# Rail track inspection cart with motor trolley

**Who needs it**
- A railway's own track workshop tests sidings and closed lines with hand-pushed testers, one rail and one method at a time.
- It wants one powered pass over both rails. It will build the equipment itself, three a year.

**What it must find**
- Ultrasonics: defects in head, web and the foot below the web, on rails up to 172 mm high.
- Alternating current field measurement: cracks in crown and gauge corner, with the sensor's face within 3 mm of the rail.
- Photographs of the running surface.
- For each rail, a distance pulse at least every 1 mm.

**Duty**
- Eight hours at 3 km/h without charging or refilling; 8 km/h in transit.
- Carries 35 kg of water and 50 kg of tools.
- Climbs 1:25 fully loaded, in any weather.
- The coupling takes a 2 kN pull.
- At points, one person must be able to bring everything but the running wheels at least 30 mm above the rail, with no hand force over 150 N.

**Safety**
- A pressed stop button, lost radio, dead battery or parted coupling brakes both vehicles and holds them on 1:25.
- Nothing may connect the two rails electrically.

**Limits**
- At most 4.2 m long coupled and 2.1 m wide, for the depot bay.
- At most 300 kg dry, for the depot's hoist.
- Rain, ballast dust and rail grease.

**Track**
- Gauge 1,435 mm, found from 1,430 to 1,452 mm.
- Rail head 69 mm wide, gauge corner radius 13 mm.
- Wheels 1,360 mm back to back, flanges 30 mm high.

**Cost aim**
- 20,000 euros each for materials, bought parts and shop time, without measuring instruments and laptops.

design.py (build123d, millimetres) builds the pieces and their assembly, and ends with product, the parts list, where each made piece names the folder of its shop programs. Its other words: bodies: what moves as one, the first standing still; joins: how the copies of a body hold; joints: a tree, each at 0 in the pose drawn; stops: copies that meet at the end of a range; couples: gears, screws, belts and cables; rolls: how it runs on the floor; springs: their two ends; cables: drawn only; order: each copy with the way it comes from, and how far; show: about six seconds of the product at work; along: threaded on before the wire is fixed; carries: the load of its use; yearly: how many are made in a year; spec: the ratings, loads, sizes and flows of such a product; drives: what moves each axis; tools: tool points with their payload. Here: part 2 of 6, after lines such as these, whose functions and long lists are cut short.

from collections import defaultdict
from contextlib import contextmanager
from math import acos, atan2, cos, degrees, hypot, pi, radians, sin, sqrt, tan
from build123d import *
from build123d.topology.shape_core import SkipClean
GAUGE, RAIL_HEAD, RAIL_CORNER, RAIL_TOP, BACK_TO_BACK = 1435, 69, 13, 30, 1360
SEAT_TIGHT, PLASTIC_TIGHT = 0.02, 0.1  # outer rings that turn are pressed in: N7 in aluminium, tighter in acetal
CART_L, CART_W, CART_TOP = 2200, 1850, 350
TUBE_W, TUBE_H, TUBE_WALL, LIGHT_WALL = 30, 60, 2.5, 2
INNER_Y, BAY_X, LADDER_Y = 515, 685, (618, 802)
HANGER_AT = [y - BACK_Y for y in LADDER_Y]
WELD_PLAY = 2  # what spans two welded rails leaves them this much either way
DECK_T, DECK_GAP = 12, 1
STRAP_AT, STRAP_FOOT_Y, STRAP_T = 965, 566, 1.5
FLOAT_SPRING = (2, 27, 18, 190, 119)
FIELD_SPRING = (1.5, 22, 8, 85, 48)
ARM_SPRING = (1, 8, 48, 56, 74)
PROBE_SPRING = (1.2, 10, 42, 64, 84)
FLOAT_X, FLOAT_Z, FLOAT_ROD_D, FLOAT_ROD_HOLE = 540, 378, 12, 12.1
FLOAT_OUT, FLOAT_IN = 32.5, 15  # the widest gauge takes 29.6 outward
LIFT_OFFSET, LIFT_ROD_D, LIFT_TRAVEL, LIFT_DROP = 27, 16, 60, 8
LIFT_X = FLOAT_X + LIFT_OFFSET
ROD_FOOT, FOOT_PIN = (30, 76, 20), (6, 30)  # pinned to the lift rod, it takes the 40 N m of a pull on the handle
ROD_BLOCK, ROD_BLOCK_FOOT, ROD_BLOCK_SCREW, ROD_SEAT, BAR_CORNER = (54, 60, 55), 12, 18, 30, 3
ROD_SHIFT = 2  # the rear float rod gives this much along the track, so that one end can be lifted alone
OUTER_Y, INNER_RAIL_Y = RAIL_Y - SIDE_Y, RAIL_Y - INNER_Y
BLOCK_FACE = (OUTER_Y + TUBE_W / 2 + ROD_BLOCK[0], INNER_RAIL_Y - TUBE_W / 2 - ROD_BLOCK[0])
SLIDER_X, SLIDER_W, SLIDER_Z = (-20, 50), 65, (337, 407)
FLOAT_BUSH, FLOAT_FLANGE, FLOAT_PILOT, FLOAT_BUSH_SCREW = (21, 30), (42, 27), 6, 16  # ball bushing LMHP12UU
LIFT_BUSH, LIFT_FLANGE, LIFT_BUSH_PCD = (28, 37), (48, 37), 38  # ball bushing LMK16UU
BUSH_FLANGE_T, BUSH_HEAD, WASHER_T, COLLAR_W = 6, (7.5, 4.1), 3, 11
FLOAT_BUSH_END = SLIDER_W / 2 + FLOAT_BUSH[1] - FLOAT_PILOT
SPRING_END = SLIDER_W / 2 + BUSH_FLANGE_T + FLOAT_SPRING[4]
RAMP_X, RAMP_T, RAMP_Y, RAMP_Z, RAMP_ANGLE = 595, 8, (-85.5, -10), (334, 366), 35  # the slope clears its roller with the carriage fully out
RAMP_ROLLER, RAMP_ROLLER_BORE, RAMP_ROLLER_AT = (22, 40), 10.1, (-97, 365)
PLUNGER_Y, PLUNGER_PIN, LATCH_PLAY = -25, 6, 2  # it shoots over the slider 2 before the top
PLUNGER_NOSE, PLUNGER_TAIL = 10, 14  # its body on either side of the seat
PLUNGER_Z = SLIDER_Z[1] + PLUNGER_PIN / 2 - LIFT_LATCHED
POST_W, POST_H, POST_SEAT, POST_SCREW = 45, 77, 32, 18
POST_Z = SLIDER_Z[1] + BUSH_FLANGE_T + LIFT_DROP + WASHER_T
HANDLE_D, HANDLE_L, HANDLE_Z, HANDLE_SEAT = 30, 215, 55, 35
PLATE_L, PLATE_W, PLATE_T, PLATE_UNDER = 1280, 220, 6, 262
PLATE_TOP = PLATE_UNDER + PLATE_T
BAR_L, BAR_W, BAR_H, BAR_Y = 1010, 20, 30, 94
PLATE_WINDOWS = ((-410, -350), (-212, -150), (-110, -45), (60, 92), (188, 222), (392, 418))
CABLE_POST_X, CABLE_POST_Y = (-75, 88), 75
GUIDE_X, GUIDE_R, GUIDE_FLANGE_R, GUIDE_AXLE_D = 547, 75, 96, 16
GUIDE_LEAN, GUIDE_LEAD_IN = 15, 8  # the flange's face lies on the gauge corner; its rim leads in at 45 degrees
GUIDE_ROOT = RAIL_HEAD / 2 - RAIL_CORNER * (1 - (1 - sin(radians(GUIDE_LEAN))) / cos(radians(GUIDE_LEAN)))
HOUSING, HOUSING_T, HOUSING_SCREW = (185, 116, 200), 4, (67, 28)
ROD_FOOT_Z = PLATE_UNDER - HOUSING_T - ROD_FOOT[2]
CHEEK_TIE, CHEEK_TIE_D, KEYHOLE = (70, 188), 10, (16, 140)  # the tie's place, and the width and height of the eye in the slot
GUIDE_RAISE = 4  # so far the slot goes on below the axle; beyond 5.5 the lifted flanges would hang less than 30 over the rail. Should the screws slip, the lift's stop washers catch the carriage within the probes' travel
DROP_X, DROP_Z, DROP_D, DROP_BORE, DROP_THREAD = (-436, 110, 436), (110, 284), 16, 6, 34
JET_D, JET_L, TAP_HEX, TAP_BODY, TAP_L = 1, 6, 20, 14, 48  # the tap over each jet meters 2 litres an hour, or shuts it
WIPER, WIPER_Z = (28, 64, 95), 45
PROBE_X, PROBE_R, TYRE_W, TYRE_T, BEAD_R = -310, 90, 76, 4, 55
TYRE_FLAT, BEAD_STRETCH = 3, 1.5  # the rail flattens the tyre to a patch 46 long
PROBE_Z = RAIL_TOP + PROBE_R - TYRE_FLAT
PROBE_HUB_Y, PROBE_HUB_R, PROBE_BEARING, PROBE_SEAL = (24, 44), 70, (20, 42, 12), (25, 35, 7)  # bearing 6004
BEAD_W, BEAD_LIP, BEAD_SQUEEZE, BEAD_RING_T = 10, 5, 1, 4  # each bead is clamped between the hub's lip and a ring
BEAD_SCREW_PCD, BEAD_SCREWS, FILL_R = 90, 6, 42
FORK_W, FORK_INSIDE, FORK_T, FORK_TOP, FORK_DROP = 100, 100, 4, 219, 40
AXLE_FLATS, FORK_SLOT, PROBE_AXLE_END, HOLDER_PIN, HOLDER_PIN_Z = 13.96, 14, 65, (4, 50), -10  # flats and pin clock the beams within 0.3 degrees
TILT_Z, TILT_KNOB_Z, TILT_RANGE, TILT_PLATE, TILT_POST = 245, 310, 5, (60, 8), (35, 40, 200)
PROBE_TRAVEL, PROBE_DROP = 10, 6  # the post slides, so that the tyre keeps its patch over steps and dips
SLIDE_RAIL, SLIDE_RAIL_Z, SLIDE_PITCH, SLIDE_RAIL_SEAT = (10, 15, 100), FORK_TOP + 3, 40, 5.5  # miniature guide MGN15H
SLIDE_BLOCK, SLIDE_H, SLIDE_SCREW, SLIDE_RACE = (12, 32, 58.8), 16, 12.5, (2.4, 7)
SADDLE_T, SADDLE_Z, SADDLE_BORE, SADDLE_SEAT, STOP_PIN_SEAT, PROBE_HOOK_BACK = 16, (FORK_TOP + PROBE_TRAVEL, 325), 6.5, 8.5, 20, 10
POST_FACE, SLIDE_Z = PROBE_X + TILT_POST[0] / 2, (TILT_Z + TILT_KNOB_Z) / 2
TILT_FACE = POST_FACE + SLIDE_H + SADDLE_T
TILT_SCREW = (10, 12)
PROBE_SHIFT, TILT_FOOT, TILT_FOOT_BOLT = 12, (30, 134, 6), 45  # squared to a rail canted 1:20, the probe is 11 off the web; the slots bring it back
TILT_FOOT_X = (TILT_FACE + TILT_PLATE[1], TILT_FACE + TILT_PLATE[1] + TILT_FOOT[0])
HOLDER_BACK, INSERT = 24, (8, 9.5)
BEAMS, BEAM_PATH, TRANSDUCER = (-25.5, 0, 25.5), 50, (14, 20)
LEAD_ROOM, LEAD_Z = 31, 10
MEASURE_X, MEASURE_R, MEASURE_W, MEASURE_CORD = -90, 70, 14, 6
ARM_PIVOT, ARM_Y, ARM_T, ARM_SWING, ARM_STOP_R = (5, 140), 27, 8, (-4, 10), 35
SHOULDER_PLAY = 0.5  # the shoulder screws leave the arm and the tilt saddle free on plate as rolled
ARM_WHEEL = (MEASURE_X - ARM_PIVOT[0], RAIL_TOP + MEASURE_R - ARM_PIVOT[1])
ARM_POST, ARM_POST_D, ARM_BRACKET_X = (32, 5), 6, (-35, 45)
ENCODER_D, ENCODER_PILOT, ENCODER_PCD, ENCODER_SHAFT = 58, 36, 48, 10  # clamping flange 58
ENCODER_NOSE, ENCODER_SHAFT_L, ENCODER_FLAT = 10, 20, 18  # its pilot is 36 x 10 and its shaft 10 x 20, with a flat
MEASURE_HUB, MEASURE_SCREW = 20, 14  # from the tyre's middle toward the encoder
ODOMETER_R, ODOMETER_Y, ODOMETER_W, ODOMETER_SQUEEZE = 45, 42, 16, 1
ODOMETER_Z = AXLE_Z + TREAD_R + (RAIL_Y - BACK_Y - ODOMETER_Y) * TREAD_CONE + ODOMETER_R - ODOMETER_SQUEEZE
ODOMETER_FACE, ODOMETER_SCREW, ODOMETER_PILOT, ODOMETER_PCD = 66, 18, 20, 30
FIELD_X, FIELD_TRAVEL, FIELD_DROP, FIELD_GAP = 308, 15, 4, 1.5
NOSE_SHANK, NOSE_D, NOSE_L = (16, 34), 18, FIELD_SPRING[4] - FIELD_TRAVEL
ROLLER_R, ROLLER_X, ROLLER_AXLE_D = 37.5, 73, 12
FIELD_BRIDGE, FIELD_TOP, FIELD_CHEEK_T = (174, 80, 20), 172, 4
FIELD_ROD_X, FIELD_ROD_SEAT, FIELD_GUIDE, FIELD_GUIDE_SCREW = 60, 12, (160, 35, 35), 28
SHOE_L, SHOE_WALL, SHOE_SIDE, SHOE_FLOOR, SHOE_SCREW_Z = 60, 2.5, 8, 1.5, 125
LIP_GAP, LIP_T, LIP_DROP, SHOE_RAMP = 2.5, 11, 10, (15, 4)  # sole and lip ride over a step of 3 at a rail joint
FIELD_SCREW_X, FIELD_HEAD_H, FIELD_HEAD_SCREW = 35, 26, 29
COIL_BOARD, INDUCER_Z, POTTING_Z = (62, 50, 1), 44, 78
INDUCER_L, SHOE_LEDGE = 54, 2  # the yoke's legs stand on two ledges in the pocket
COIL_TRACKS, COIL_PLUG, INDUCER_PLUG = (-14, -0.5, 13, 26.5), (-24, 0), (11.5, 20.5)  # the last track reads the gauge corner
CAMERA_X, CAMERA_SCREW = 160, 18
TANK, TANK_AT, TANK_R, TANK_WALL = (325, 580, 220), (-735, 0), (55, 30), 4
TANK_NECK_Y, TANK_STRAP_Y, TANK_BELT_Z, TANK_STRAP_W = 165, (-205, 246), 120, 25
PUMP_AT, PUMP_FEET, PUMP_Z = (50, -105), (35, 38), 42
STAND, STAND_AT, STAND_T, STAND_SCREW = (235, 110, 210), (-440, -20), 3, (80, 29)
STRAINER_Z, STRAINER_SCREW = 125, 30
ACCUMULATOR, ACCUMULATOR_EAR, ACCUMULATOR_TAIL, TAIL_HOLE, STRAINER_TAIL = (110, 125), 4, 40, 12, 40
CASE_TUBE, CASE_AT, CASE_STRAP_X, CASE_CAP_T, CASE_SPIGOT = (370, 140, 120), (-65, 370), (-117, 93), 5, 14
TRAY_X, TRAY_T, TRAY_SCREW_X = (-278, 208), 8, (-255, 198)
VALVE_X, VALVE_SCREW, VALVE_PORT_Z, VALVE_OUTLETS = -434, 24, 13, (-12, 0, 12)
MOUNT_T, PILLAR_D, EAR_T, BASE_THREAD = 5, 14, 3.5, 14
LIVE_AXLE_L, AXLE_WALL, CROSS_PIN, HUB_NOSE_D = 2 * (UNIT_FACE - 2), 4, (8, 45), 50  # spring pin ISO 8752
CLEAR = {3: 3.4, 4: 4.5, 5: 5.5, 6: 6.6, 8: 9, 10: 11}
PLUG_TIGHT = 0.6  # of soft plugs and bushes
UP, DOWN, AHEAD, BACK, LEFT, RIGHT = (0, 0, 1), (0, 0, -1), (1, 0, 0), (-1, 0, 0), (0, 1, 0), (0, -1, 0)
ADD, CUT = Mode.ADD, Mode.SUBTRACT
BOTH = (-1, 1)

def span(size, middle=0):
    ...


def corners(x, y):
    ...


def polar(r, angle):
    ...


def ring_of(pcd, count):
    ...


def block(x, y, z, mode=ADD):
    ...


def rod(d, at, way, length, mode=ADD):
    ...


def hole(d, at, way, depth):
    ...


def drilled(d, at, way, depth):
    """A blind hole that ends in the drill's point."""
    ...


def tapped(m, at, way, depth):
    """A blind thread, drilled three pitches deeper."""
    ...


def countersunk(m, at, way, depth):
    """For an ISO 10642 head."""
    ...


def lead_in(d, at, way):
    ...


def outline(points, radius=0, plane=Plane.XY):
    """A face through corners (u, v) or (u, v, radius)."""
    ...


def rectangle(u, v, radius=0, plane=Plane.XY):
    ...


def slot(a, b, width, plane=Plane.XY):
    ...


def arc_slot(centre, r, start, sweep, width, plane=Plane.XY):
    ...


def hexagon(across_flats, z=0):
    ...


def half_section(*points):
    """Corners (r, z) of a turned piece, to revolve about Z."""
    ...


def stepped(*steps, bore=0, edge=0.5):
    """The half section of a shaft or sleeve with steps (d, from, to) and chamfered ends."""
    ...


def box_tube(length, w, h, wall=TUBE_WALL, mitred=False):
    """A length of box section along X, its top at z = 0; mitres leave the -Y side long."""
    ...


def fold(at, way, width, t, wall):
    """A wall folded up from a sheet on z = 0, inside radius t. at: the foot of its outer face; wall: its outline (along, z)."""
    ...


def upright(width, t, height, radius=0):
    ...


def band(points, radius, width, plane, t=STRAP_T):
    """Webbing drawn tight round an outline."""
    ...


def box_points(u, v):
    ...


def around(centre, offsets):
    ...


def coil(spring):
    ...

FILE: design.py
# ---------------------------------------------------------------- side float and lift


def rod_block(shift):
    """Its X points along the float rod; either side takes the ramp roller's screw."""
    length, width, height = ROD_BLOCK
    with BuildPart() as holder:
        extrude(rectangle((-TUBE_W / 2, TUBE_W / 2 + length), span(width), BAR_CORNER), height)
        block(span(TUBE_W), span(width), (ROD_BLOCK_FOOT, height), CUT)
        face = (TUBE_W / 2 + length, 0, FLOAT_Z - CART_TOP)
        if shift:
            extrude(slot((-shift, 0), (shift, 0), FLOAT_ROD_HOLE, Plane(face, LEFT, AHEAD)), -ROD_SEAT, mode=CUT)
        else:
            hole(FLOAT_ROD_HOLE, face, BACK, ROD_SEAT)
            lead_in(FLOAT_ROD_HOLE, face, BACK)
        for i in BOTH:
            extrude(slot(*[(x, i * ROD_BLOCK_SCREW) for x in span(WELD_PLAY)], CLEAR[6]), ROD_BLOCK_FOOT, mode=CUT)  # the blocks go home on the rod, then are screwed down
            tapped(8, (RAMP_ROLLER_AT[0] - OUTER_Y, i * width / 2, RAMP_ROLLER_AT[1] - CART_TOP), (0, -i, 0), 16)
    return holder.part


def make_rod_block():
    return rod_block(0)


def make_slot_block():
    return rod_block(ROD_SHIFT)


FLOAT_ROD_L = BLOCK_FACE[1] - BLOCK_FACE[0] + 2 * ROD_SEAT


def make_float_rod():
    """Hardened shafting; its chrome brings it to g6."""
    with BuildPart() as guide:
        revolve(stepped((FLOAT_ROD_D - 0.04, 0, FLOAT_ROD_L), edge=1), Axis.Z)
    return guide.part


LIFT_BUSH_SCREWS = [polar(LIFT_BUSH_PCD / 2, 45 + 90 * k) for k in range(4)]


def make_slider():
    height, z = SLIDER_Z[1] - SLIDER_Z[0], FLOAT_Z - SLIDER_Z[0]
    with BuildPart() as slider:
        extrude(rectangle(SLIDER_X, span(SLIDER_W), BAR_CORNER), height)
        hole(LIFT_BUSH[0], (LIFT_OFFSET, 0, 0), UP, height)
        hole(FLOAT_BUSH[0], (0, -SLIDER_W / 2, z), LEFT, SLIDER_W)
        for i in BOTH:
            end, down = height * (i + 1) / 2, (0, 0, -i)
            lead_in(LIFT_BUSH[0], (LIFT_OFFSET, 0, end), down)
            lead_in(FLOAT_BUSH[0], (0, i * SLIDER_W / 2, z), (0, -i, 0))
            for x, y in LIFT_BUSH_SCREWS:
                tapped(4, (LIFT_OFFSET + x, y, end), down, 11.5)
            for j in BOTH:
                tapped(4, (0, i * SLIDER_W / 2, z + j * FLOAT_BUSH_SCREW), (0, -i, 0), 11.5)
    return slider.part


def ball_bushing(shaft, body, sunk, flange, screws):
    """Its flange stands on z = 0, and so much of its body is sunk below. Its balls and seals are left off"""
    (d, length), (across, flats) = body, flange
    with BuildPart() as bushing:
        with BuildSketch():
            Circle(across / 2)
            Rectangle(flats if len(screws) == 4 else across + 1, flats, mode=Mode.INTERSECT)
        extrude(amount=BUSH_FLANGE_T)
        rod(d - 0.02, (0, 0, -sunk), UP, length)
        hole(shaft + 0.04, (0, 0, -sunk), UP, length)
        for x, y in screws:
            hole(CLEAR[4], (x, y, 0), UP, BUSH_FLANGE_T)
            hole(BUSH_HEAD[0], (x, y, BUSH_FLANGE_T), DOWN, BUSH_HEAD[1])
    return bushing.part


def make_float_bushing():
    return ball_bushing(FLOAT_ROD_D, FLOAT_BUSH, FLOAT_PILOT, FLOAT_FLANGE, [(i * FLOAT_BUSH_SCREW, 0) for i in BOTH])


def make_lift_bushing():
    return ball_bushing(LIFT_ROD_D, LIFT_BUSH, LIFT_BUSH[1] - BUSH_FLANGE_T, LIFT_FLANGE, LIFT_BUSH_SCREWS)


def make_spring_guide():
    """Seats the float spring against the inner block, keeps it straight, and ends the travel."""
    seat, length = BLOCK_FACE[1] - SPRING_END, BLOCK_FACE[1] - FLOAT_BUSH_END - FLOAT_IN
    with BuildPart() as guide:
        revolve(stepped((30, 0, seat), (FLOAT_BUSH[0], seat, length), bore=FLOAT_ROD_D + 0.2), Axis.Z)
    return guide.part


def make_ramp_plate():
    """Its X runs inboard. As the carriage rises the roller rides down its slope and parks it over the rail's middle, ready to be lowered."""
    (outer, inner), (knee, top) = RAMP_Y, (z - PLATE_TOP for z in RAMP_Z)
    crest = outer + (top - knee) / tan(radians(RAMP_ANGLE))
    with BuildPart() as ramp:
        extrude(outline([(outer, 0), (inner, 0), (inner, top, 5), (crest, top, 5), (outer, knee, 6)], 0, Plane.XZ), RAMP_T / 2, both=True)
        hole(12, (PLUNGER_Y, -RAMP_T / 2, PLUNGER_Z - PLATE_TOP), LEFT, RAMP_T)
    return ramp.part


def make_ramp_roller():
    d, length = RAMP_ROLLER
    with BuildPart() as roller:
        revolve(stepped((d, 0, length - 0.4), bore=RAMP_ROLLER_BORE), Axis.Z)
    return roller.part


def make_roller_screw():
    return shoulder_screw(RAMP_ROLLER[1] + 0.2)


def make_float_spring():
    return coil(FLOAT_SPRING)


LIFT_ROD_L = POST_Z + POST_SEAT - ROD_FOOT_Z


def make_lift_rod():
    """Hardened shafting with a soft core; its chrome brings it to g6."""
    with BuildPart() as guide:
        revolve(stepped((LIFT_ROD_D - 0.04, 0, LIFT_ROD_L)), Axis.Z)
        hole(FOOT_PIN[0], (0, -LIFT_ROD_D / 2, ROD_FOOT[2] / 2), LEFT, LIFT_ROD_D)
        hole(CLEAR[6], (-LIFT_ROD_D / 2, 0, POST_Z + POST_SCREW - ROD_FOOT_Z), AHEAD, LIFT_ROD_D)
    return guide.part


def make_rod_foot():
    """Screwed up against the guide cheeks and the carriage plate."""
    width, length, height = ROD_FOOT
    with BuildPart() as foot:
        block(span(width), span(length), (0, height))
        hole(LIFT_ROD_D, (0, 0, 0), UP, height)
        lead_in(LIFT_ROD_D, (0, 0, height), DOWN)
        hole(FOOT_PIN[0], (-width / 2, 0, height / 2), AHEAD, width)
        for j in BOTH:
            hole(8, (0, j * HOUSING_SCREW[1], 0), UP, height)
    return foot.part


def make_foot_pin():
    return spring_pin(*FOOT_PIN)


def make_stop_washer():
    with BuildPart() as washer:
        rod(30, (0, 0, 0), UP, WASHER_T)
        hole(LIFT_ROD_D - 0.5, (0, 0, 0), UP, WASHER_T)
    return washer.part


def make_handle_post():
    with BuildPart() as post:
        extrude(rectangle(span(POST_W), span(POST_W), BAR_CORNER), POST_H)
        hole(LIFT_ROD_D, (0, 0, 0), UP, POST_SEAT)
        lead_in(LIFT_ROD_D, (0, 0, 0), UP)
        hole(HANDLE_D + 0.1, (POST_W / 2, 0, HANDLE_Z), BACK, HANDLE_SEAT)
        lead_in(HANDLE_D + 0.1, (POST_W / 2, 0, HANDLE_Z), BACK)
        hole(CLEAR[6], (-POST_W / 2, 0, POST_SCREW), AHEAD, POST_W / 2)
        hole(6, (POST_W / 2, 0, POST_SCREW), BACK, POST_W / 2)
    return post.part


def make_lift_handle():
    with BuildPart() as handle:
        rod(HANDLE_D, (0, 0, 0), UP, HANDLE_L)
        hole(HANDLE_D - 2 * LIGHT_WALL, (0, 0, 0), UP, HANDLE_L)
    return handle.part


def make_handle_leg():
    """Closes the handle, and keeps the hand from sliding off it."""
    drop = POST_Z + HANDLE_Z - LIFT_DROP - CART_TOP - ROD_BLOCK[2] - 2
    with BuildPart() as leg:
        extrude(rectangle(span(HANDLE_D), (-drop, HANDLE_D / 2), 9, Plane.YZ), 28)
        rod(HANDLE_D - 4.4, (0, 0, 0), BACK, 20)
        hole(HANDLE_D - 10, (-20, 0, 0), AHEAD, 42)
    return leg.part


def make_plunger_body():
    with BuildPart() as body:
        rod(12, (0, 0, -PLUNGER_NOSE), UP, PLUNGER_NOSE + PLUNGER_TAIL)
        extrude(hexagon(14), 6)
        hole(PLUNGER_PIN + 0.1, (0, 0, -PLUNGER_NOSE), UP, PLUNGER_NOSE + PLUNGER_TAIL)
    return body.part


def make_plunger_pin():
    """Let go, it rides on the slider, and shoots 4 further over its top; drawn back to its rest, it is 2 clear."""
    with BuildPart() as pin:
        tip = RAMP_X + RAMP_T - FLOAT_X - SLIDER_X[1]
        revolve(half_section((0, -tip), (PLUNGER_PIN / 2, -tip), (PLUNGER_PIN / 2, 18), (7, 18), (7, 26), (12.5, 30, 2), (12.5, 37, 3), (0, 37)), Axis.Z)
    return pin.part


def make_rod_collar():
    with BuildPart() as collar:
        revolve(stepped((28, 0, COLLAR_W), bore=FLOAT_ROD_D), Axis.Z)
        hole(6, (0, 0, COLLAR_W / 2), AHEAD, 14)
    return collar.part


# ---------------------------------------------------------------- carriage


def make_carriage_plate():
    with BuildPart() as plate:
        extrude(rectangle(span(PLATE_L), span(PLATE_W), 10), PLATE_T)
        for ends in PLATE_WINDOWS:
            extrude(rectangle(ends, span(130), 8), PLATE_T, mode=CUT)
        post_window = (PROBE_X - TILT_POST[0] / 2 - 6, TILT_FOOT_X[0] + 0.5)
        extrude(rectangle(post_window, span(TILT_PLATE[0] + 2 * PROBE_SHIFT + 8), 3), PLATE_T, mode=CUT)
        bores = [(DROP_D + 0.5, x, 0) for x in DROP_X] + [(16, FIELD_X, 0), (18, CAMERA_X, 0)]
        for i in BOTH:
            bores += [(CLEAR[8], i * LIFT_X, j * HOUSING_SCREW[1]) for j in BOTH]
            bores += [(LIFT_ROD_D + 0.5, i * LIFT_X, 0), (FIELD_SPRING[1] + 4, FIELD_X + i * FIELD_ROD_X, 0), (CLEAR[6], FIELD_X + i * FIELD_GUIDE_SCREW, 0)]
            bores += [(CLEAR[8], i * GUIDE_X + x, y) for x, y in corners(*HOUSING_SCREW)] + [(CLEAR[6], CAMERA_X, i * CAMERA_SCREW)]
            bores += [(6, x, i * CABLE_POST_Y) for x in CABLE_POST_X] + [(CLEAR[6], sum(TILT_FOOT_X) / 2, i * TILT_FOOT_BOLT)]
        for d, x, y in bores:
            hole(d, (x, y, 0), UP, PLATE_T)
    return plate.part


def make_carriage_bar():
    with BuildPart() as bar:
        box_tube(BAR_L, BAR_W, BAR_H, LIGHT_WALL)
    return bar.part


def make_bar_plug():
    with BuildPart() as plug:
        extrude(rectangle(span(BAR_H), span(BAR_W), 1), 2)
        extrude(rectangle(span(BAR_H - 2 * LIGHT_WALL + PLUG_TIGHT), span(BAR_W - 2 * LIGHT_WALL + PLUG_TIGHT), 1), -10)
    return plug.part


def make_cable_bush():
    with BuildPart() as bush:
        revolve(stepped((16 + PLUG_TIGHT, -PLATE_T, 0), (20, 0, 2), bore=10), Axis.Z)
    return bush.part


def make_cable_post():
    with BuildPart() as post:
        rod(10, (0, 0, 0), UP, 58)
        rod(6, (0, 0, 0), DOWN, PLATE_T)
    return post.part


HOUSING_INSIDE = HOUSING[1] - 2 * HOUSING_T
GUIDE_DROP = PLATE_UNDER - RAIL_TOP - GUIDE_R


def make_guide_cheek():
    """Built on its back; the slot sets the carriage's height over the rail. A U this deep would hit the punch, so it is in halves"""
    length, width, height = HOUSING
    with BuildPart() as cheek:
        block(span(length), (9, width / 2 - 2 * HOUSING_T), (0, HOUSING_T))
        fold((0, width / 2, 0), LEFT, length, HOUSING_T, upright(length, HOUSING_T, height, 8))
        extrude(slot((0, 60), (0, GUIDE_DROP + GUIDE_RAISE), CLEAR[8], Plane.XZ), width, both=True, mode=CUT)
        hole(KEYHOLE[0], (0, width / 2, PLATE_UNDER - KEYHOLE[1]), RIGHT, HOUSING_T)
        for i in BOTH:
            hole(CLEAR[5], (i * CHEEK_TIE[0], width / 2, PLATE_UNDER - CHEEK_TIE[1]), RIGHT, HOUSING_T)
            for x in (HOUSING_SCREW[0], LIFT_X - GUIDE_X):
                hole(CLEAR[8], (i * x, HOUSING_SCREW[1], 0), UP, HOUSING_T)
    return cheek.part


def make_guide_wheel():
    """Its flange bears on the gauge corner and keeps the probes over the rail."""
    end, back, bore = HOUSING_INSIDE / 2 - 0.5, RAIL_HEAD / 2 + 14, GUIDE_AXLE_D / 2 + 0.1
    knee = GUIDE_FLANGE_R - GUIDE_LEAD_IN
    face = GUIDE_ROOT + (knee - GUIDE_R) * tan(radians(GUIDE_LEAN))
    with BuildPart() as wheel:
        revolve(half_section((bore, -end), (15, -end), (15, -8), (GUIDE_R - 1, -8), (GUIDE_R, -7), (GUIDE_R, GUIDE_ROOT), (knee, face), (GUIDE_FLANGE_R, face + GUIDE_LEAD_IN),
                             (GUIDE_FLANGE_R, back - 1), (GUIDE_FLANGE_R - 1, back), (15, back), (15, end), (bore, end)), Axis.Z)
        for x, y in ring_of(2 * GUIDE_R - 46, 10):  # lightening
            hole(25, (x, y, -end), UP, 2 * end)
    return wheel.part


def tapped_axle(d, length, m):
    with BuildPart() as axle:
        revolve(stepped((d, *span(length))), Axis.Z)
        for i in BOTH:
            tapped(m, (0, 0, i * length / 2), (0, 0, -i), 2 * m + 1)
    return axle.part


def make_guide_axle():
    return tapped_axle(GUIDE_AXLE_D - 0.04, HOUSING_INSIDE, 8)


def make_cheek_tie():
    return tapped_axle(CHEEK_TIE_D, HOUSING_INSIDE, 5)


def make_drop_tube():
    with BuildPart() as tube:
        revolve(stepped((DROP_D, 0, DROP_Z[1] - DROP_Z[0]), bore=DROP_BORE, edge=1), Axis.Z)
    return tube.part


def water_way():
    tapped(DROP_D, (0, 0, WIPER[2]), DOWN, DROP_THREAD)
    drilled(8, (0, 0, WIPER[2]), DOWN, WIPER[2] - JET_L - 2)
    hole(JET_D, (0, 0, 0), UP, WIPER[2])
    lead_in(JET_D, (0, 0, 0), UP)


def make_wiper():
    """Its jet wets the rail head, and its body shields the jet."""
    length, width, height = WIPER
    with BuildPart() as wiper:
        extrude(outline([(-length / 2, height, 4), (-length / 2, 20), (-5, 0), (5, 0), (length / 2, 20), (length / 2, height, 4)], 0, Plane.XZ), width / 2, both=True)
        water_way()
    return wiper.part


def make_nozzle():
    height = WIPER[2]
    with BuildPart() as nozzle:
        revolve(half_section((0, 0), (5, 0), (14, 40), (14, 60), (12, height), (0, height)), Axis.Z)
        water_way()
    return nozzle.part


def make_jet_tap():
    """Drawn open. The diaphragm that meters the flow, and the ball that its wing turns, are left off"""
    with BuildPart() as tap:
        extrude(hexagon(22), TAP_HEX)
        rod(18, (0, 0, TAP_HEX), UP, TAP_BODY)
        rod(8, (0, 0, 0), UP, TAP_L)
        rod(7, (0, 0, TAP_HEX + TAP_BODY / 2), AHEAD, 15)
        extrude(rectangle(span(4), span(20, TAP_HEX + TAP_BODY / 2), 1.5, Plane.YZ.offset(14)), 7)
        hole(DROP_D, (0, 0, 0), UP, TAP_HEX - 2)
        hole(DROP_BORE, (0, 0, 0), UP, TAP_L)
    return tap.part


def make_camera():
    """Looks down from z = 0, with a ring lamp round its lens."""
    with BuildPart() as camera:
        extrude(rectangle(span(44), span(50), 4), -50)
        rod(32, (0, 0, -50), DOWN, 14)
        rod(60, (0, 0, -64), DOWN, 10)
        hole(26, (0, 0, -74), UP, 6)
        rod(14, (0, 0, 0), UP, 16)
        for i in BOTH:
            hole(6, (0, i * CAMERA_SCREW, 0), DOWN, 12)
    return camera.part


# ---------------------------------------------------------------- ultrasonic wheel probe


def make_tilt_plate():
    """Its X runs up from the tilt axis."""
    width, t = TILT_PLATE
    reach = TILT_KNOB_Z - TILT_Z
    with BuildPart() as plate:
        extrude(outline([(-14, -16), (10, -width / 2), (reach + 22, -width / 2), (reach + 22, width / 2), (10, width / 2), (-14, 16)], 5), t)
        hole(10, (0, 0, 0), UP, t)
        extrude(arc_slot((0, 0), reach, -TILT_RANGE, 2 * TILT_RANGE, 8.2), t, mode=CUT)
    return plate.part


def make_tilt_foot():
    """Welded to the tilt plate; its slots set the probe over the rail's web."""
    length, width, t = TILT_FOOT
    with BuildPart() as foot:
        extrude(rectangle(span(length), span(width), 4), t)
        for j in BOTH:
            near, far = span(2 * PROBE_SHIFT - CLEAR[6] + 6, j * TILT_FOOT_BOLT)
            extrude(slot((0, near), (0, far), CLEAR[6]), t, mode=CUT)
    return foot.part


SLIDE_RAIL_SCREWS = [SLIDE_RAIL[2] / 2 + k * SLIDE_PITCH for k in (-1, 0, 1)]
STOP_PIN_Z = SADDLE_Z[1] + PROBE_DROP + CROSS_PIN[0] / 2
LOW_HOOK = Vector(TILT_FACE - SADDLE_T / 2, 0, SLIDE_Z)
HOOK_RUN = LOW_HOOK.X - POST_FACE + PROBE_HOOK_BACK
HIGH_HOOK = LOW_HOOK + (-HOOK_RUN, 0, sqrt((PROBE_SPRING[4] + ARM_POST_D) ** 2 - HOOK_RUN**2))


def make_tilt_post():
    """Carries the guide's rail, the pin that it hangs on when lifted, and the springs' upper hooks."""
    thick, width, height = TILT_POST
    with BuildPart() as post:
        block(span(thick), span(width), (0, height))
        for z in SLIDE_RAIL_SCREWS:
            tapped(3, (thick / 2, 0, SLIDE_RAIL_Z - FORK_TOP + z), BACK, 8)
        drilled(CROSS_PIN[0], (thick / 2, 0, STOP_PIN_Z - FORK_TOP), BACK, STOP_PIN_SEAT)
        for j in BOTH:
            tapped(5, HIGH_HOOK + (-PROBE_X, j * width / 2, -FORK_TOP), (0, -j, 0), 9)
        for x, y in corners(*TILT_SCREW):
            tapped(5, (x, y, 0), UP, 14)
    return post.part


def make_slide_rail():
    """Stands on x = 0."""
    (height, width, length), (ball, race) = SLIDE_RAIL, SLIDE_RACE
    with BuildPart() as rail:
        block((0, height), span(width), (0, length))
        for j in BOTH:
            hole(ball, (race, j * width / 2, 0), UP, length)
        for z in SLIDE_RAIL_SCREWS:
            hole(3.5, (0, 0, z), AHEAD, height)
            hole(6, (SLIDE_RAIL_SEAT, 0, z), AHEAD, height)
    return rail.part


def make_slide_block():
    """About the foot of its rail. Its balls are drawn as two ribs"""
    (height, width, length), (ball, race) = SLIDE_BLOCK, SLIDE_RACE
    with BuildPart() as slide:
        block((SLIDE_H - height, SLIDE_H), span(width), span(length))
        block((0, SLIDE_RAIL[0] + 0.5), span(SLIDE_RAIL[1] + 0.1), span(length), CUT)
        for j in BOTH:
            rod(ball - 0.06, (race, j * SLIDE_RAIL[1] / 2, -length / 2), UP, length)
        for y, z in corners(SLIDE_SCREW, SLIDE_SCREW):
            hole(3, (SLIDE_H, y, z), BACK, 4)
    return slide.part


def make_tilt_saddle():
    """Carries the guide's block on x = 0, and swings against the tilt plate. Its two ends stop the post."""
    width = TILT_POST[1]
    with BuildPart() as saddle:
        block((0, SADDLE_T), span(width), [z - SLIDE_Z for z in SADDLE_Z])
        for z in (TILT_Z, TILT_KNOB_Z):
            hole(8, (0, 0, z - SLIDE_Z), AHEAD, SADDLE_T)
        for y, z in corners(SLIDE_SCREW, SLIDE_SCREW):
            hole(CLEAR[3], (0, y, z), AHEAD, SADDLE_T)
            hole(SADDLE_BORE, (SADDLE_SEAT, y, z), AHEAD, SADDLE_T)
        for j in BOTH:
            tapped(5, (SADDLE_T / 2, j * width / 2, 0), (0, -j, 0), 9)
    return saddle.part


def make_probe_spring():
    return coil(PROBE_SPRING)


def shoulder_screw(length):
    """ISO 7379, from the face that its shoulder seats on."""
    with BuildPart() as screw:
        revolve(half_section((0, -13), (4, -13), (4, 0), (4.98, 0), (4.98, length), (8, length), (8, length + 7), (0, length + 7)), Axis.Z)
        extrude(hexagon(5, length + 7), -4, mode=CUT)
    return screw.part


def make_shoulder_screw():
    return shoulder_screw(ARM_T + SHOULDER_PLAY)


def make_clamp_knob():
    with BuildPart() as knob:
        rod(8, (0, 0, 0), DOWN, 22)
        rod(18, (0, 0, 0), UP, 14)
        rod(42, (0, 0, 14), UP, 14)
        for x, y in ring_of(50, 6):
            hole(16, (x, y, 14), UP, 14)
    return knob.part


def make_fork_cheek(stock=0):
    """Half of the probe's fork, built on its back."""
    side, reach, t = FORK_INSIDE / 2 + FORK_T, FORK_TOP - PROBE_Z, FORK_T
    leg = [(-FORK_W / 2, 2 * t), (FORK_W / 2, 2 * t), (FORK_W / 2, 80), (34, reach + FORK_DROP, 12), (-34, reach + FORK_DROP, 12), (-FORK_W / 2, 80)]
    with BuildPart() as cheek:
        block(span(FORK_W), (0.5, side - 2 * t), (0, t))
        fold((0, side, 0), LEFT, FORK_W, t, leg)
        for i in BOTH:
            hole(CLEAR[5], (i * TILT_SCREW[0], TILT_SCREW[1], 0), UP, t)
        extrude(rectangle(span(FORK_SLOT - 2 * stock), (reach - PROBE_BEARING[0] / 2 + stock, reach + 60), 3, Plane.XZ), side + 1, both=True, mode=CUT)
        extrude(rectangle(span(48), (36, 76), 8, Plane.XZ), side + 1, both=True, mode=CUT)
    return cheek.part


FLATS_Z = (FORK_INSIDE / 2 - 0.5, FORK_INSIDE / 2 + FORK_T - 0.2)

def make_probe_axle():
    """Stands still, its X toward the rail; the transducers' leads leave through its bore."""
    seat, shoulder = PROBE_HUB_Y[1] - PROBE_BEARING[2], FLATS_Z[1]
    seal = PROBE_SEAL[0] - 0.02
    half = [(seal - 1.6, seat), (PROBE_BEARING[0] - 0.02, seat, shoulder), (9.5, shoulder, shoulder + 3), (12, shoulder + 3, PROBE_AXLE_END)]  # from the seal's lead-in outward
    with BuildPart() as axle:
        revolve(stepped(*[(d, *(-z for z in ends[::-1])) for d, *ends in half[::-1]], (seal, *span(2 * seat - 4)), *half), Axis.Z)
        for i, j in corners(1, 1):
            block(span(seal), (j * AXLE_FLATS / 2, j * seal), (i * FLATS_Z[0], i * PROBE_AXLE_END), CUT)
        drilled(5, (0, 0, PROBE_AXLE_END), DOWN, PROBE_AXLE_END - 6)
        drilled(8, (PROBE_SEAL[0] / 2, 0, LEAD_Z), BACK, 12)
        hole(HOLDER_PIN[0], (0, -seal, HOLDER_PIN_Z), LEFT, 2 * seal)
    return axle.part


def make_probe_spacer():
    """Clamps the bearing's inner ring from the fork."""
    with BuildPart() as spacer:
        revolve(stepped((26, 0, FORK_INSIDE / 2 - PROBE_HUB_Y[1]), bore=PROBE_BEARING[0] + 0.1), Axis.Z)
    return spacer.part


def make_lead_potting():
    """Shuts the axle's bore round the leads"""
    return plain_ring(4, 4.96, 30)


BEAD_SCREW_AT = [polar(BEAD_SCREW_PCD / 2, 360 * (k + 0.5) / BEAD_SCREWS) for k in range(BEAD_SCREWS)]


def make_probe_hub():
    inner, outer = PROBE_HUB_Y
    bead, lip, seat, bore = TYRE_W / 2 - BEAD_W, BEAD_R + BEAD_LIP, outer - PROBE_BEARING[2], (PROBE_BEARING[1] - PLASTIC_TIGHT) / 2
    with BuildPart() as hub:
        revolve(half_section((15, inner), (lip - 2, inner), (lip, inner + 2), (lip, bead), (BEAD_R, bead), (BEAD_R, outer - 0.5), (BEAD_R - 0.5, outer),
                             (bore + 0.5, outer), (bore, outer - 0.5), (bore, seat), (PROBE_SEAL[1] / 2, seat),
                             (PROBE_SEAL[1] / 2, seat - PROBE_SEAL[2]), (15, seat - PROBE_SEAL[2])), Axis.Z)
        hole(6, (FILL_R, 0, inner), UP, outer - inner)  # filling and bleeding
        for x, y in BEAD_SCREW_AT:
            tapped(5, (x, y, outer), DOWN, 13.5)
    return hub.part


def make_bead_ring():
    """Seats on the hub's face, squeezes the tyre's bead against the hub's lip, and shuts the bearing in."""
    face, wall, skirt = PROBE_HUB_Y[1], TYRE_W / 2, BEAD_R + 0.15
    top, nose = face + BEAD_RING_T, wall - BEAD_SQUEEZE
    with BuildPart() as ring:
        revolve(half_section((18, face), (skirt, face), (skirt, nose), (BEAD_R + 6, nose), (BEAD_R + 7, wall), (PROBE_HUB_R, wall), (PROBE_HUB_R, top - 2), (PROBE_HUB_R - 2, top), (18, top)), Axis.Z)
        hole(7, (FILL_R, 0, face), UP, BEAD_RING_T)
        for x, y in BEAD_SCREW_AT:
            countersunk(5, (x, y, top), DOWN, BEAD_RING_T)
    return ring.part


def make_probe_tyre():
    """Its beads are stretched over the hubs' lips."""
    w, t, bore, heel = TYRE_W / 2, TYRE_T, BEAD_R - BEAD_STRETCH, TYRE_W / 2 - BEAD_W
    with BuildPart() as tyre:
        revolve(half_section((bore, -w), (PROBE_R, -w, 14), (PROBE_R, w, 14), (bore, w), (bore, heel), (BEAD_R + 6, heel), (BEAD_R + 8, w - t),
                             (PROBE_R - t, w - t, 10), (PROBE_R - t, t - w, 10), (BEAD_R + 8, t - w), (BEAD_R + 6, -heel), (bore, -heel)), Axis.Z)
    return tyre.part


def make_lip_seal():
    bore, outside, width = PROBE_SEAL
    with BuildPart() as seal:
        revolve(half_section((bore / 2, 0), (bore / 2 + 1.5, 0), (bore / 2 + 2, width - 2), (outside / 2 - 1.5, width - 2), (outside / 2 - 1.5, 0), (outside / 2, 0),
                             (outside / 2, width), (bore / 2 + 0.8, width)), Axis.Z)
    return seal.part


def beam(angle):
    """The back of a transducer and the way that it looks: toward the rail, and along it."""
    way = Vector(polar(1, angle))
    return Vector(PROBE_Z - RAIL_TOP, 0) - way * (BEAM_PATH + TRANSDUCER[1]), way


def make_transducer_holder():
    """Its X points at the rail, its Z along the axle."""
    half = [(-HOLDER_BACK, 20), (25, 41), (42, 32), (33, 13)]
    with BuildPart() as holder:
        extrude(outline(half + [(x, -y) for x, y in half[::-1]], 2), 18, both=True)
        hole(PROBE_SEAL[0] + 0.3, (0, 0, -18), UP, 36)
        for angle in BEAMS:
            hole(TRANSDUCER[0] + 0.3, *beam(angle), TRANSDUCER[1])
        block((0, LEAD_ROOM), span(100), (4, 18), CUT)  # room for the leads
        hole(CLEAR[6], (0, 0, 0), BACK, HOLDER_BACK)
        hole(INSERT[0], (-HOLDER_BACK, 0, 0), AHEAD, INSERT[1])
        hole(HOLDER_PIN[0], (0, -50, HOLDER_PIN_Z), LEFT, 100)
    return holder.part


def make_holder_pin():
    return spring_pin(*HOLDER_PIN)


def make_threaded_insert():
    with BuildPart() as insert:
        rod(INSERT[0], (0, 0, 0), DOWN, INSERT[1])
        hole(6, (0, 0, 0), DOWN, INSERT[1])
    return insert.part


def make_transducer():
    with BuildPart() as transducer:
        revolve(stepped((TRANSDUCER[0], 0, TRANSDUCER[1])), Axis.Z)
    return transducer.part


# ---------------------------------------------------------------- measuring wheel and odometer


def make_encoder_bracket():
    """About the arm's pivot."""
    x0, x1 = (x - ARM_PIVOT[0] for x in ARM_BRACKET_X)
    top = PLATE_UNDER - ARM_PIVOT[1]
    with BuildPart() as bracket:
        extrude(outline([(x0 + 20, -25, 8), (x1 + 4, -25, 8), (x1 + 4, top), (x0, top), (x0, 20, 8)], 0, Plane.XZ), ARM_T / 2, both=True)
        for d, x, z in ((8, 0, 0), (8, 0, ARM_STOP_R), (5, ARM_POST[0], ARM_POST[1] + ARM_SPRING[4] + ARM_POST_D)):
            hole(d, (x, -ARM_T / 2, z), LEFT, ARM_T)
    return bracket.part


def make_encoder_arm():
    x, z = ARM_WHEEL
    with BuildPart() as arm:
        extrude(outline([(x - 34, z - 34, 30), (x + 22, z - 34, 30), (ARM_POST[0] + 12, -10, 10), (ARM_POST[0] + 12, 16, 8), (10, ARM_STOP_R + 17, 10),
                         (-18, ARM_STOP_R + 17, 10), (x - 34, z + 28, 30)], 0, Plane.XZ), ARM_T / 2, both=True)
        holes = [(10, 0, 0), (5, *ARM_POST), (ENCODER_PILOT + 0.3, x, z)] + [(CLEAR[4], x + u, z + v) for u, v in ring_of(ENCODER_PCD, 3)]
        for d, u, v in holes:
            hole(d, (u, -ARM_T / 2, v), LEFT, ARM_T)
        extrude(arc_slot((0, 0), ARM_STOP_R, 90 + ARM_SWING[0], ARM_SWING[1] - ARM_SWING[0], 10.2, Plane.XZ), ARM_T, both=True, mode=CUT)
    return arm.part


def make_spring_post():
    with BuildPart() as post:
        revolve(half_section((0, -7), (2.5, -7), (2.5, 0), (ARM_POST_D / 2, 0), (ARM_POST_D / 2, 18), (4.5, 18), (4.5, 20), (0, 20)), Axis.Z)
    return post.part


def make_arm_spring():
    return coil(ARM_SPRING)


def encoder_case(d, length, pilot, nose, pcd, m, shaft):
    """Its flange face is z = 0, and its shaft points to -Z."""
    with BuildPart() as case:
        revolve(stepped((pilot, -nose, 0), (d, 0, length)), Axis.Z)
        hole(shaft + 0.1, (0, 0, -nose), UP, nose + 15.5)
        rod(12, (0, 0, length - 12), BACK, d / 2 + 10)
        for x, y in ring_of(pcd, 3):
            hole(m, (x, y, 0), UP, 10)
    return case.part


def encoder_shaft(d, length, flat):
    with BuildPart() as shaft:
        revolve(stepped((d - 0.02, -length, 15)), Axis.Z)
        block((d / 2 - 1, d), span(d), (-length, flat - length), CUT)
    return shaft.part


def make_encoder():
    return encoder_case(ENCODER_D, 45, ENCODER_PILOT, ENCODER_NOSE, ENCODER_PCD, 4, ENCODER_SHAFT)


def make_encoder_shaft():
    return encoder_shaft(ENCODER_SHAFT, ENCODER_NOSE + ENCODER_SHAFT_L, ENCODER_FLAT)


def make_measuring_wheel():
    floor, lip = 2 * (MEASURE_R - MEASURE_CORD) + 3, 2 * MEASURE_R - 3  # the groove stretches the ring by 2%
    back, face = span(MEASURE_W)
    with BuildPart() as wheel:
        revolve(stepped((26, -MEASURE_HUB, back), (lip, back, -MEASURE_CORD / 2), (floor, *span(MEASURE_CORD)), (lip, MEASURE_CORD / 2, face), bore=ENCODER_SHAFT), Axis.Z)
        hole(5, (0, 0, -MEASURE_SCREW), AHEAD, 13)
    return wheel.part


def make_bore_plug():
    """Shuts the measuring wheel's bore beyond the encoder's shaft."""
    with BuildPart() as plug:
        revolve(stepped((ENCODER_SHAFT + 0.04, -6, 0), (16, 0, 2)), Axis.Z)
    return plug.part


def make_measuring_tyre():
    with BuildPart() as tyre:
        Torus(MEASURE_R - MEASURE_CORD / 2, MEASURE_CORD / 2)
    return tyre.part


def make_odometer_mount():
    """About the odometer's axis, at the face that looks toward its wheel."""
    rail, foot = HANGER_AT[1] - ODOMETER_FACE, CART_TOP - ODOMETER_Z
    near, far = span(TUBE_W, rail)
    with BuildPart() as mount:
        side = [(0, -24), (4, -24), (4, 24, 2), (near + 2, 24, 2), (near + 2, foot), (far, foot), (far, foot + 6), (near + 8, foot + 6, 2), (near + 8, 32, 6), (0, 32, 6)]
        extrude(outline(side, 0, Plane.YZ), 28, both=True)
        hole(ODOMETER_PILOT + 0.4, (0, 0, 0), LEFT, 4)
        block((-28, 0), (0, 4), span(7), CUT)  # the shaft goes in here
        for x, z in ring_of(ODOMETER_PCD, 3):
            hole(CLEAR[3], (x, 0, z), LEFT, 4)
        for i in BOTH:
            hole(CLEAR[5], (i * ODOMETER_SCREW, rail, foot), UP, 6)
    return mount.part


def make_odometer():
    return encoder_case(38, 35, ODOMETER_PILOT, 3, ODOMETER_PCD, 3, 6)


def make_odometer_shaft():
    return encoder_shaft(6, 22, 14)


def make_odometer_wheel():
    with BuildPart() as wheel:
        revolve(stepped((2 * ODOMETER_R, *span(ODOMETER_W)), (18, ODOMETER_W / 2, 19), bore=6), Axis.Z)
        hole(4, (0, 0, 13.5), AHEAD, 9)
    return wheel.part


# ---------------------------------------------------------------- field probe

FIELD_AXLE_Z = RAIL_TOP + ROLLER_R
FIELD_UNDER = FIELD_TOP - FIELD_BRIDGE[2]
SHOE_Z = RAIL_TOP + FIELD_GAP


def make_field_cheek():
    """About the line of the rollers' axes."""
    half, top = FIELD_BRIDGE[0] / 2, FIELD_TOP - FIELD_AXLE_Z
    lobe = [(half, top, 4), (half, 25), (half + 8, -22, 18), (half - 33, -22, 18), (half - 48, 8, 8)]
    with BuildPart() as cheek:
        extrude(outline(lobe + [(-x, *rest) for x, *rest in lobe[::-1]], 0, Plane.XZ), FIELD_CHEEK_T / 2, both=True)
        for i in BOTH:
            for x, z in ((ROLLER_X, 0), (FIELD_SCREW_X, top - FIELD_BRIDGE[2] / 2)):
                hole(CLEAR[5], (i * x, -FIELD_CHEEK_T / 2, z), LEFT, FIELD_CHEEK_T)
        hole(CLEAR[4], (0, -FIELD_CHEEK_T / 2, SHOE_SCREW_Z - FIELD_AXLE_Z), LEFT, FIELD_CHEEK_T)
    return cheek.part


def make_field_bridge():
    length, width, t = FIELD_BRIDGE
    with BuildPart() as bridge:
        block(span(length), span(width), (0, t))
        hole(16, (0, 0, 0), UP, t)
        for i in BOTH:
            hole(8, (i * FIELD_ROD_X, 0, 0), UP, t)
            hole(4, (0, i * FIELD_HEAD_SCREW, 0), UP, t)
            for j in BOTH:
                tapped(5, (i * FIELD_SCREW_X, j * width / 2, t / 2), (0, -j, 0), 11)
    return bridge.part


def make_field_roller():
    with BuildPart() as roller:
        revolve(stepped((2 * ROLLER_R, *span(FIELD_BRIDGE[1] - 1)), bore=ROLLER_AXLE_D + 0.1, edge=1), Axis.Z)
    return roller.part


def make_roller_axle():
    return tapped_axle(ROLLER_AXLE_D - 0.04, FIELD_BRIDGE[1], 5)


def make_field_rod():
    with BuildPart() as guide:
        top = PLATE_TOP + FIELD_GUIDE[2] + FIELD_DROP + COLLAR_W + 4 - FIELD_TOP
        revolve(stepped((8, -FIELD_ROD_SEAT - 3, -3), (6.2, -3, 0), (FLOAT_ROD_D - 0.04, 0, top)), Axis.Z)
    return guide.part


def make_field_guide():
    length, width, t = FIELD_GUIDE
    with BuildPart() as guide:
        block(span(length), span(width), (0, t))
        hole(16, (0, 0, 0), UP, t)
        for i in BOTH:
            hole(NOSE_SHANK[0], (i * FIELD_ROD_X, 0, 0), UP, t)
            lead_in(NOSE_SHANK[0], (i * FIELD_ROD_X, 0, 0), UP)
            hole(CLEAR[6], (i * FIELD_GUIDE_SCREW, 0, 0), UP, t)
    return guide.part


def make_nose_bush():
    """Its nose guides the spring and ends the travel; its shank is longer than that travel, so it can't work out."""
    d, length = NOSE_SHANK
    with BuildPart() as bush:
        revolve(stepped((d + 0.06, -length, 0), (NOSE_D, 0, NOSE_L), bore=FLOAT_ROD_D + 0.1), Axis.Z)
    return bush.part


def make_field_spring():
    return coil(FIELD_SPRING)


SHOE_HALF = FIELD_BRIDGE[1] / 2 - 0.1
SHOE_POCKET = (span(2 * SHOE_HALF - 2 * SHOE_SIDE), span(SHOE_L - 2 * SHOE_WALL), 2)


def make_field_shoe():
    """Its X runs inboard; the sole follows the rail's crown and gauge corner, and both run out in a ramp at each end."""
    half, top, face = SHOE_HALF, FIELD_UNDER - SHOE_Z, RAIL_HEAD / 2 + LIP_GAP
    (run, rise), heel, back = SHOE_RAMP, SHOE_L / 2, face + LIP_T
    corner = [(face, 0, RAIL_CORNER + 1), (face, -2 * LIP_DROP)]
    side = [(heel + run, -LIP_DROP), (heel + run, 2 * rise), (heel, 30), (heel, top)]
    with BuildPart() as shoe:
        extrude(outline([(-half, 0, 3), *corner, (back, -2 * LIP_DROP), (back, 30, 3), (half, 30), (half, top), (-half, top)], 0, Plane.XZ), heel + run, both=True)
        extrude(outline(side + [(-y, z) for y, z in side[::-1]], 0, Plane.YZ), 2 * half, both=True, mode=Mode.INTERSECT)
        for j in BOTH:
            ramp = Vector(rise, j * run, rise)
            extrude(outline([(-2 * half, -2 * LIP_DROP), (-2 * half, 0), *corner], 0, Plane.XZ.offset(-j * heel)), ramp.length, ramp.normalized(), mode=CUT)
        across, along, r = SHOE_POCKET
        extrude(rectangle(across, along, r, Plane.XY.offset(INDUCER_Z - SHOE_Z)), top, mode=CUT)
        extrude(rectangle(across, (along[0] + SHOE_LEDGE, along[1] - SHOE_LEDGE), r, Plane.XY.offset(SHOE_FLOOR)), top, mode=CUT)
        hole(5, (0, -heel, POTTING_Z + 2.5 - SHOE_Z), LEFT, SHOE_L)  # drains what lies on the potting
        for i in BOTH:
            hole(3.2, (i * half, 0, SHOE_SCREW_Z - SHOE_Z), (-i, 0, 0), SHOE_SIDE)
    return shoe.part


def make_coil_board():
    with BuildPart() as board:
        extrude(rectangle(span(COIL_BOARD[0]), span(COIL_BOARD[1]), 2), COIL_BOARD[2])
    return board.part


def make_inducer():
    """A coil on a ferrite yoke, lying along the rail; its X runs inboard, and its terminals stand over the board's plug."""
    reach = INDUCER_L / 2
    with BuildPart() as inducer:
        block(span(14), span(2 * reach), (10, 22))
        rod(26, (0, -14, 16), LEFT, 28)
        for j in BOTH:
            block(span(14), (j * reach, j * (reach - 8)), (0, 10))
        block((5, INDUCER_PLUG[0] + 3), (12, INDUCER_PLUG[1] + 3), (0, 14))
    return inducer.part


def make_shoe_potting():
    """Buries board, plugs and inducer. What runs down between the board's parts is left off"""
    with BuildPart() as potting:
        extrude(rectangle(*SHOE_POCKET), POTTING_Z - INDUCER_Z)
        add(make_inducer(), mode=CUT)
        hole(8, (*COIL_PLUG, 0), UP, POTTING_Z - INDUCER_Z)
    return potting.part


def make_field_head():
    """Its X runs inboard; it carries the gland of the probe's cable."""
    with BuildPart() as head:
        extrude(rectangle(span(FIELD_BRIDGE[1]), span(46), 5), FIELD_HEAD_H)
        extrude(rectangle(span(36), span(36), 3), FIELD_HEAD_H - 4, mode=CUT)
        hole(16.4, (0, 0, 0), UP, FIELD_HEAD_H)
        for i in BOTH:
            hole(CLEAR[4], (i * FIELD_HEAD_SCREW, 0, 0), UP, FIELD_HEAD_H)
    return head.part


# ---------------------------------------------------------------- water

TANK_FOOT = 10
TANK_TOP = TANK_FOOT + TANK[2]


def tank_body(inset):
    length, width, height = (size - 2 * inset for size in TANK)
    with BuildPart() as body:
        extrude(rectangle(span(length), span(height, TANK_FOOT + TANK[2] / 2), TANK_R[0] - inset, Plane.XZ), width / 2, both=True)
        fillet([e for f in body.faces().filter_by(Axis.Y) for e in f.edges()], TANK_R[1] - inset)
    return body.part


TANK_DRAIN = (-15, -TANK[1] / 2 - 6, 28)
PUMP_PORT_X = -70
TANK_OUTLET = (PUMP_AT[0] + PUMP_PORT_X, PUMP_AT[1] + 104, TANK_TOP)


def make_tank():
    with BuildPart() as tank:
        add(tank_body(0))
        for x, y in corners(TANK[0] / 2 - 48, TANK[1] / 2 - 42):  # feet
            extrude(rectangle(span(56, x), span(72, y), 18), 50)
        extrude(rectangle(span(120, TANK_DRAIN[0]), (TANK_DRAIN[1], TANK_DRAIN[1] + 70), 14), 52)  # sump
        rod(130, (0, TANK_NECK_Y, TANK_TOP - 10), UP, 38)
        add(tank_body(TANK_WALL), mode=CUT)
        hole(110, (0, TANK_NECK_Y, TANK_TOP - 12), UP, 40)
        hole(20, TANK_DRAIN, LEFT, 40)
        hole(10, TANK_OUTLET, DOWN, 10)
        for x, y in around(PUMP_AT, corners(*PUMP_FEET)):
            rod(16, (x, y, TANK_TOP - 1), DOWN, 15)
            hole(5, (x, y, TANK_TOP), DOWN, 12)
    return tank.part


def make_tank_cap():
    with BuildPart() as cap:
        revolve(half_section((0, 0), (98, 0), (98, 30, 5), (78, 34), (72, 42, 4), (0, 44)), Axis.Z)
        for x, y in ring_of(222, 10):
            hole(40, (x, y, 0), UP, 40)
        hole(130, (0, 0, 0), UP, 24)
        hole(3, (0, 0, 0), UP, 45)  # vent
    return cap.part


def make_drain_plug():
    with BuildPart() as plug:
        revolve(stepped((20, -14, 0), (34, 0, 14), edge=1), Axis.Z)
    return plug.part


def make_tank_strap():
    """Over the tank, through the deck and under its bearer."""
    (x0, x1), bearer = span(TANK[0]), span(TUBE_H, -BAY_X - TANK_AT[0])
    under = -DECK_T - TUBE_W
    with BuildPart() as strap:
        band([(x0, -DECK_T - 3, 2), (bearer[0], under), (bearer[1], under), (x1, -DECK_T - 3, 2), (x1, TANK_TOP, TANK_R[0]), (x0, TANK_TOP, TANK_R[0])], 0, TANK_STRAP_W, Plane.XZ)
    return strap.part


def make_tank_belt():
    with BuildPart() as belt:
        band(box_points(span(TANK[0] + 2 * STRAP_T), span(TANK[1])), TANK_R[1], TANK_STRAP_W + 5, Plane.XY)
    return belt.part


def make_pump_motor():
    """Lies along X, over the middle of its feet."""
    with BuildPart() as motor:
        rod(66, (-48, 0, PUMP_Z), AHEAD, 112)
        rod(50, (64, 0, PUMP_Z), AHEAD, 8)
        rod(30, (-48, 0, PUMP_Z), BACK, 6)  # spigot in the head
        for x in (-40, 50):  # end shields
            rod(70, (x, 0, PUMP_Z), AHEAD, 10)
        block(span(90), span(40), (0, 16))
        for x, y in corners(*PUMP_FEET):
            extrude(slot((x, 0), (x, y), 20), 6)
        for x, y in corners(*PUMP_FEET):
            hole(CLEAR[5], (x, y, 0), UP, 6)
    return motor.part


def make_pump_head():
    with BuildPart() as head:
        extrude(rectangle(span(64), span(64, PUMP_Z), 14, Plane.YZ.offset(-48)), -44)
        rod(9, (PUMP_PORT_X, -48, PUMP_Z), LEFT, 96)
        hole(6.5, (PUMP_PORT_X, -48, PUMP_Z), LEFT, 96)
        hole(30, (-48, 0, PUMP_Z), BACK, 6)
        for y, z in corners(23, 24):  # screw heads
            rod(8, (-92, y, PUMP_Z + z), BACK, 3)
        seam = Plane.YZ.offset(-60)
        extrude(rectangle(span(66), span(66, PUMP_Z), 15, seam) - rectangle(span(62), span(62, PUMP_Z), 13, seam), 1.5, mode=CUT)
    return head.part


def make_pump_switch():
    with BuildPart() as switch:
        extrude(rectangle(span(34), span(46, PUMP_Z), 10, Plane.YZ.offset(-92)), -30)
    return switch.part


def make_valve_stand():
    """Its face looks toward -Y."""
    length, depth, height = STAND
    half, t = length / 2, STAND_T
    gable = [(-half, 2 * t), (half, 2 * t), (half, height, 4), (half - 22, height, 4), (half - 22, 122, 4), (28, height - 4, 10), (-32, height - 4, 10), (-half, 108, 10)]
    with BuildPart() as stand:
        extrude(outline([(-half, 2 * t), (half, 2 * t), (half, depth, 8), (-half, depth, 8)]), t)
        fold((0, 0, 0), RIGHT, length, t, gable)
        hole(16, (0, 0, STRAINER_Z), LEFT, t)
        hole(TAIL_HOLE, (0, STAND_SCREW[1], 0), UP, t)
        for i in BOTH:
            hole(CLEAR[5], (i * STRAINER_SCREW, 0, STRAINER_Z), LEFT, t)
            hole(CLEAR[6], (i * STAND_SCREW[0], STAND_SCREW[1], 0), UP, t)
    return stand.part


STRAINER_OUT = STAND_SCREW[1] - STAND_T


def make_strainer():
    """One inlet through the stand, an outlet to each side and one down to the accumulator, and its bowl on top."""
    with BuildPart() as strainer:
        block(span(80), (0, 44), span(44))
        rod(32, (0, 22, 22), UP, 95)
        rod(18, (0, 22, 117), UP, 38)
        rod(10, (0, 0, 0), RIGHT, 25)
        rod(10, (-58, STRAINER_OUT, 0), AHEAD, 116)
        rod(10, (0, STRAINER_OUT, 0), DOWN, STRAINER_TAIL)
        hole(7, (0, -25, 0), LEFT, 55)
        hole(6, (-58, STRAINER_OUT, 0), AHEAD, 116)
        hole(5, (0, STRAINER_OUT, 0), DOWN, STRAINER_TAIL)
        for i in BOTH:
            hole(5, (i * STRAINER_SCREW, 0, 0), LEFT, 12)
    return strainer.part


def make_accumulator():
    """Hangs under the deck from z = 0, its hose tail up and its air valve down. Its bladder is left off"""
    (d, height), t = ACCUMULATOR, ACCUMULATOR_EAR
    top, bottom = -t - 6, -t - 6 - height
    with BuildPart() as vessel:
        extrude(slot((-STAND_SCREW[0], 0), (STAND_SCREW[0], 0), 30), -t)
        revolve(half_section((0, bottom - 16), (4, bottom - 16), (4, bottom), (d / 2, bottom, 40), (d / 2, top, 40), (12, top), (12, 0), (5, 0), (5, ACCUMULATOR_TAIL), (0, ACCUMULATOR_TAIL)), Axis.Z)
        revolve(half_section((0, bottom + 4), (d / 2 - 4, bottom + 4, 36), (d / 2 - 4, top - 4, 36), (3, top - 4), (3, ACCUMULATOR_TAIL), (0, ACCUMULATOR_TAIL)), Axis.Z, mode=CUT)
        for i in BOTH:
            hole(CLEAR[6], (i * STAND_SCREW[0], 0, 0), DOWN, t)
    return vessel.part


def make_water_valve():
    with BuildPart() as valve:
        block(span(62), span(26), (0, EAR_T))
        block(span(34), span(26), (0, 24))
        extrude(rectangle(span(34), span(30), 4, Plane.XY.offset(24)), 30)
        rod(10, (0, 0, VALVE_PORT_Z), RIGHT, 30)
        hole(6, (0, 0, VALVE_PORT_Z), RIGHT, 30)
        hole(6, (VALVE_OUTLETS[0], 0, VALVE_PORT_Z), AHEAD, VALVE_OUTLETS[2] - VALVE_OUTLETS[0])
        for x in VALVE_OUTLETS:
            rod(8, (x, 10, VALVE_PORT_Z), LEFT, 20)
            hole(5, (x, 0, VALVE_PORT_Z), LEFT, 30)
        for i in BOTH:
            hole(CLEAR[5], (i * VALVE_SCREW, 0, 0), UP, EAR_T)
    return valve.part


# ---------------------------------------------------------------- instruments on the deck

TRAY_GROOVE = (TANK_STRAP_W + 7, 2)
TRAY_WINDOW = (span(160, sum(CASE_STRAP_X) / 2), span(104), 10)


def make_instrument_tray():
    with BuildPart() as tray:
        extrude(rectangle(TRAY_X, span(CASE_TUBE[1]), 8), TRAY_T)
        extrude(rectangle(*TRAY_WINDOW), TRAY_T, mode=CUT)
        for x in CASE_STRAP_X:
            block(span(TRAY_GROOVE[0], x), span(CASE_TUBE[1]), (0, TRAY_GROOVE[1]), CUT)
        for x in TRAY_SCREW_X:
            hole(CLEAR[6], (x, 0, 0), UP, TRAY_T)
    return tray.part


CASE_SCREW = (CASE_TUBE[0] / 2 - CASE_SPIGOT / 2 - 1, CASE_TUBE[2] / 2 + 20)


def make_instrument_case():
    length, width, height = CASE_TUBE
    with BuildPart() as case:
        box_tube(length, width, height, LIGHT_WALL)
        for i in BOTH:
            hole(CLEAR[4], (i * CASE_SCREW[0], -width / 2, CASE_SCREW[1] - height), LEFT, width)
    return case.part


CARD_Z = 25
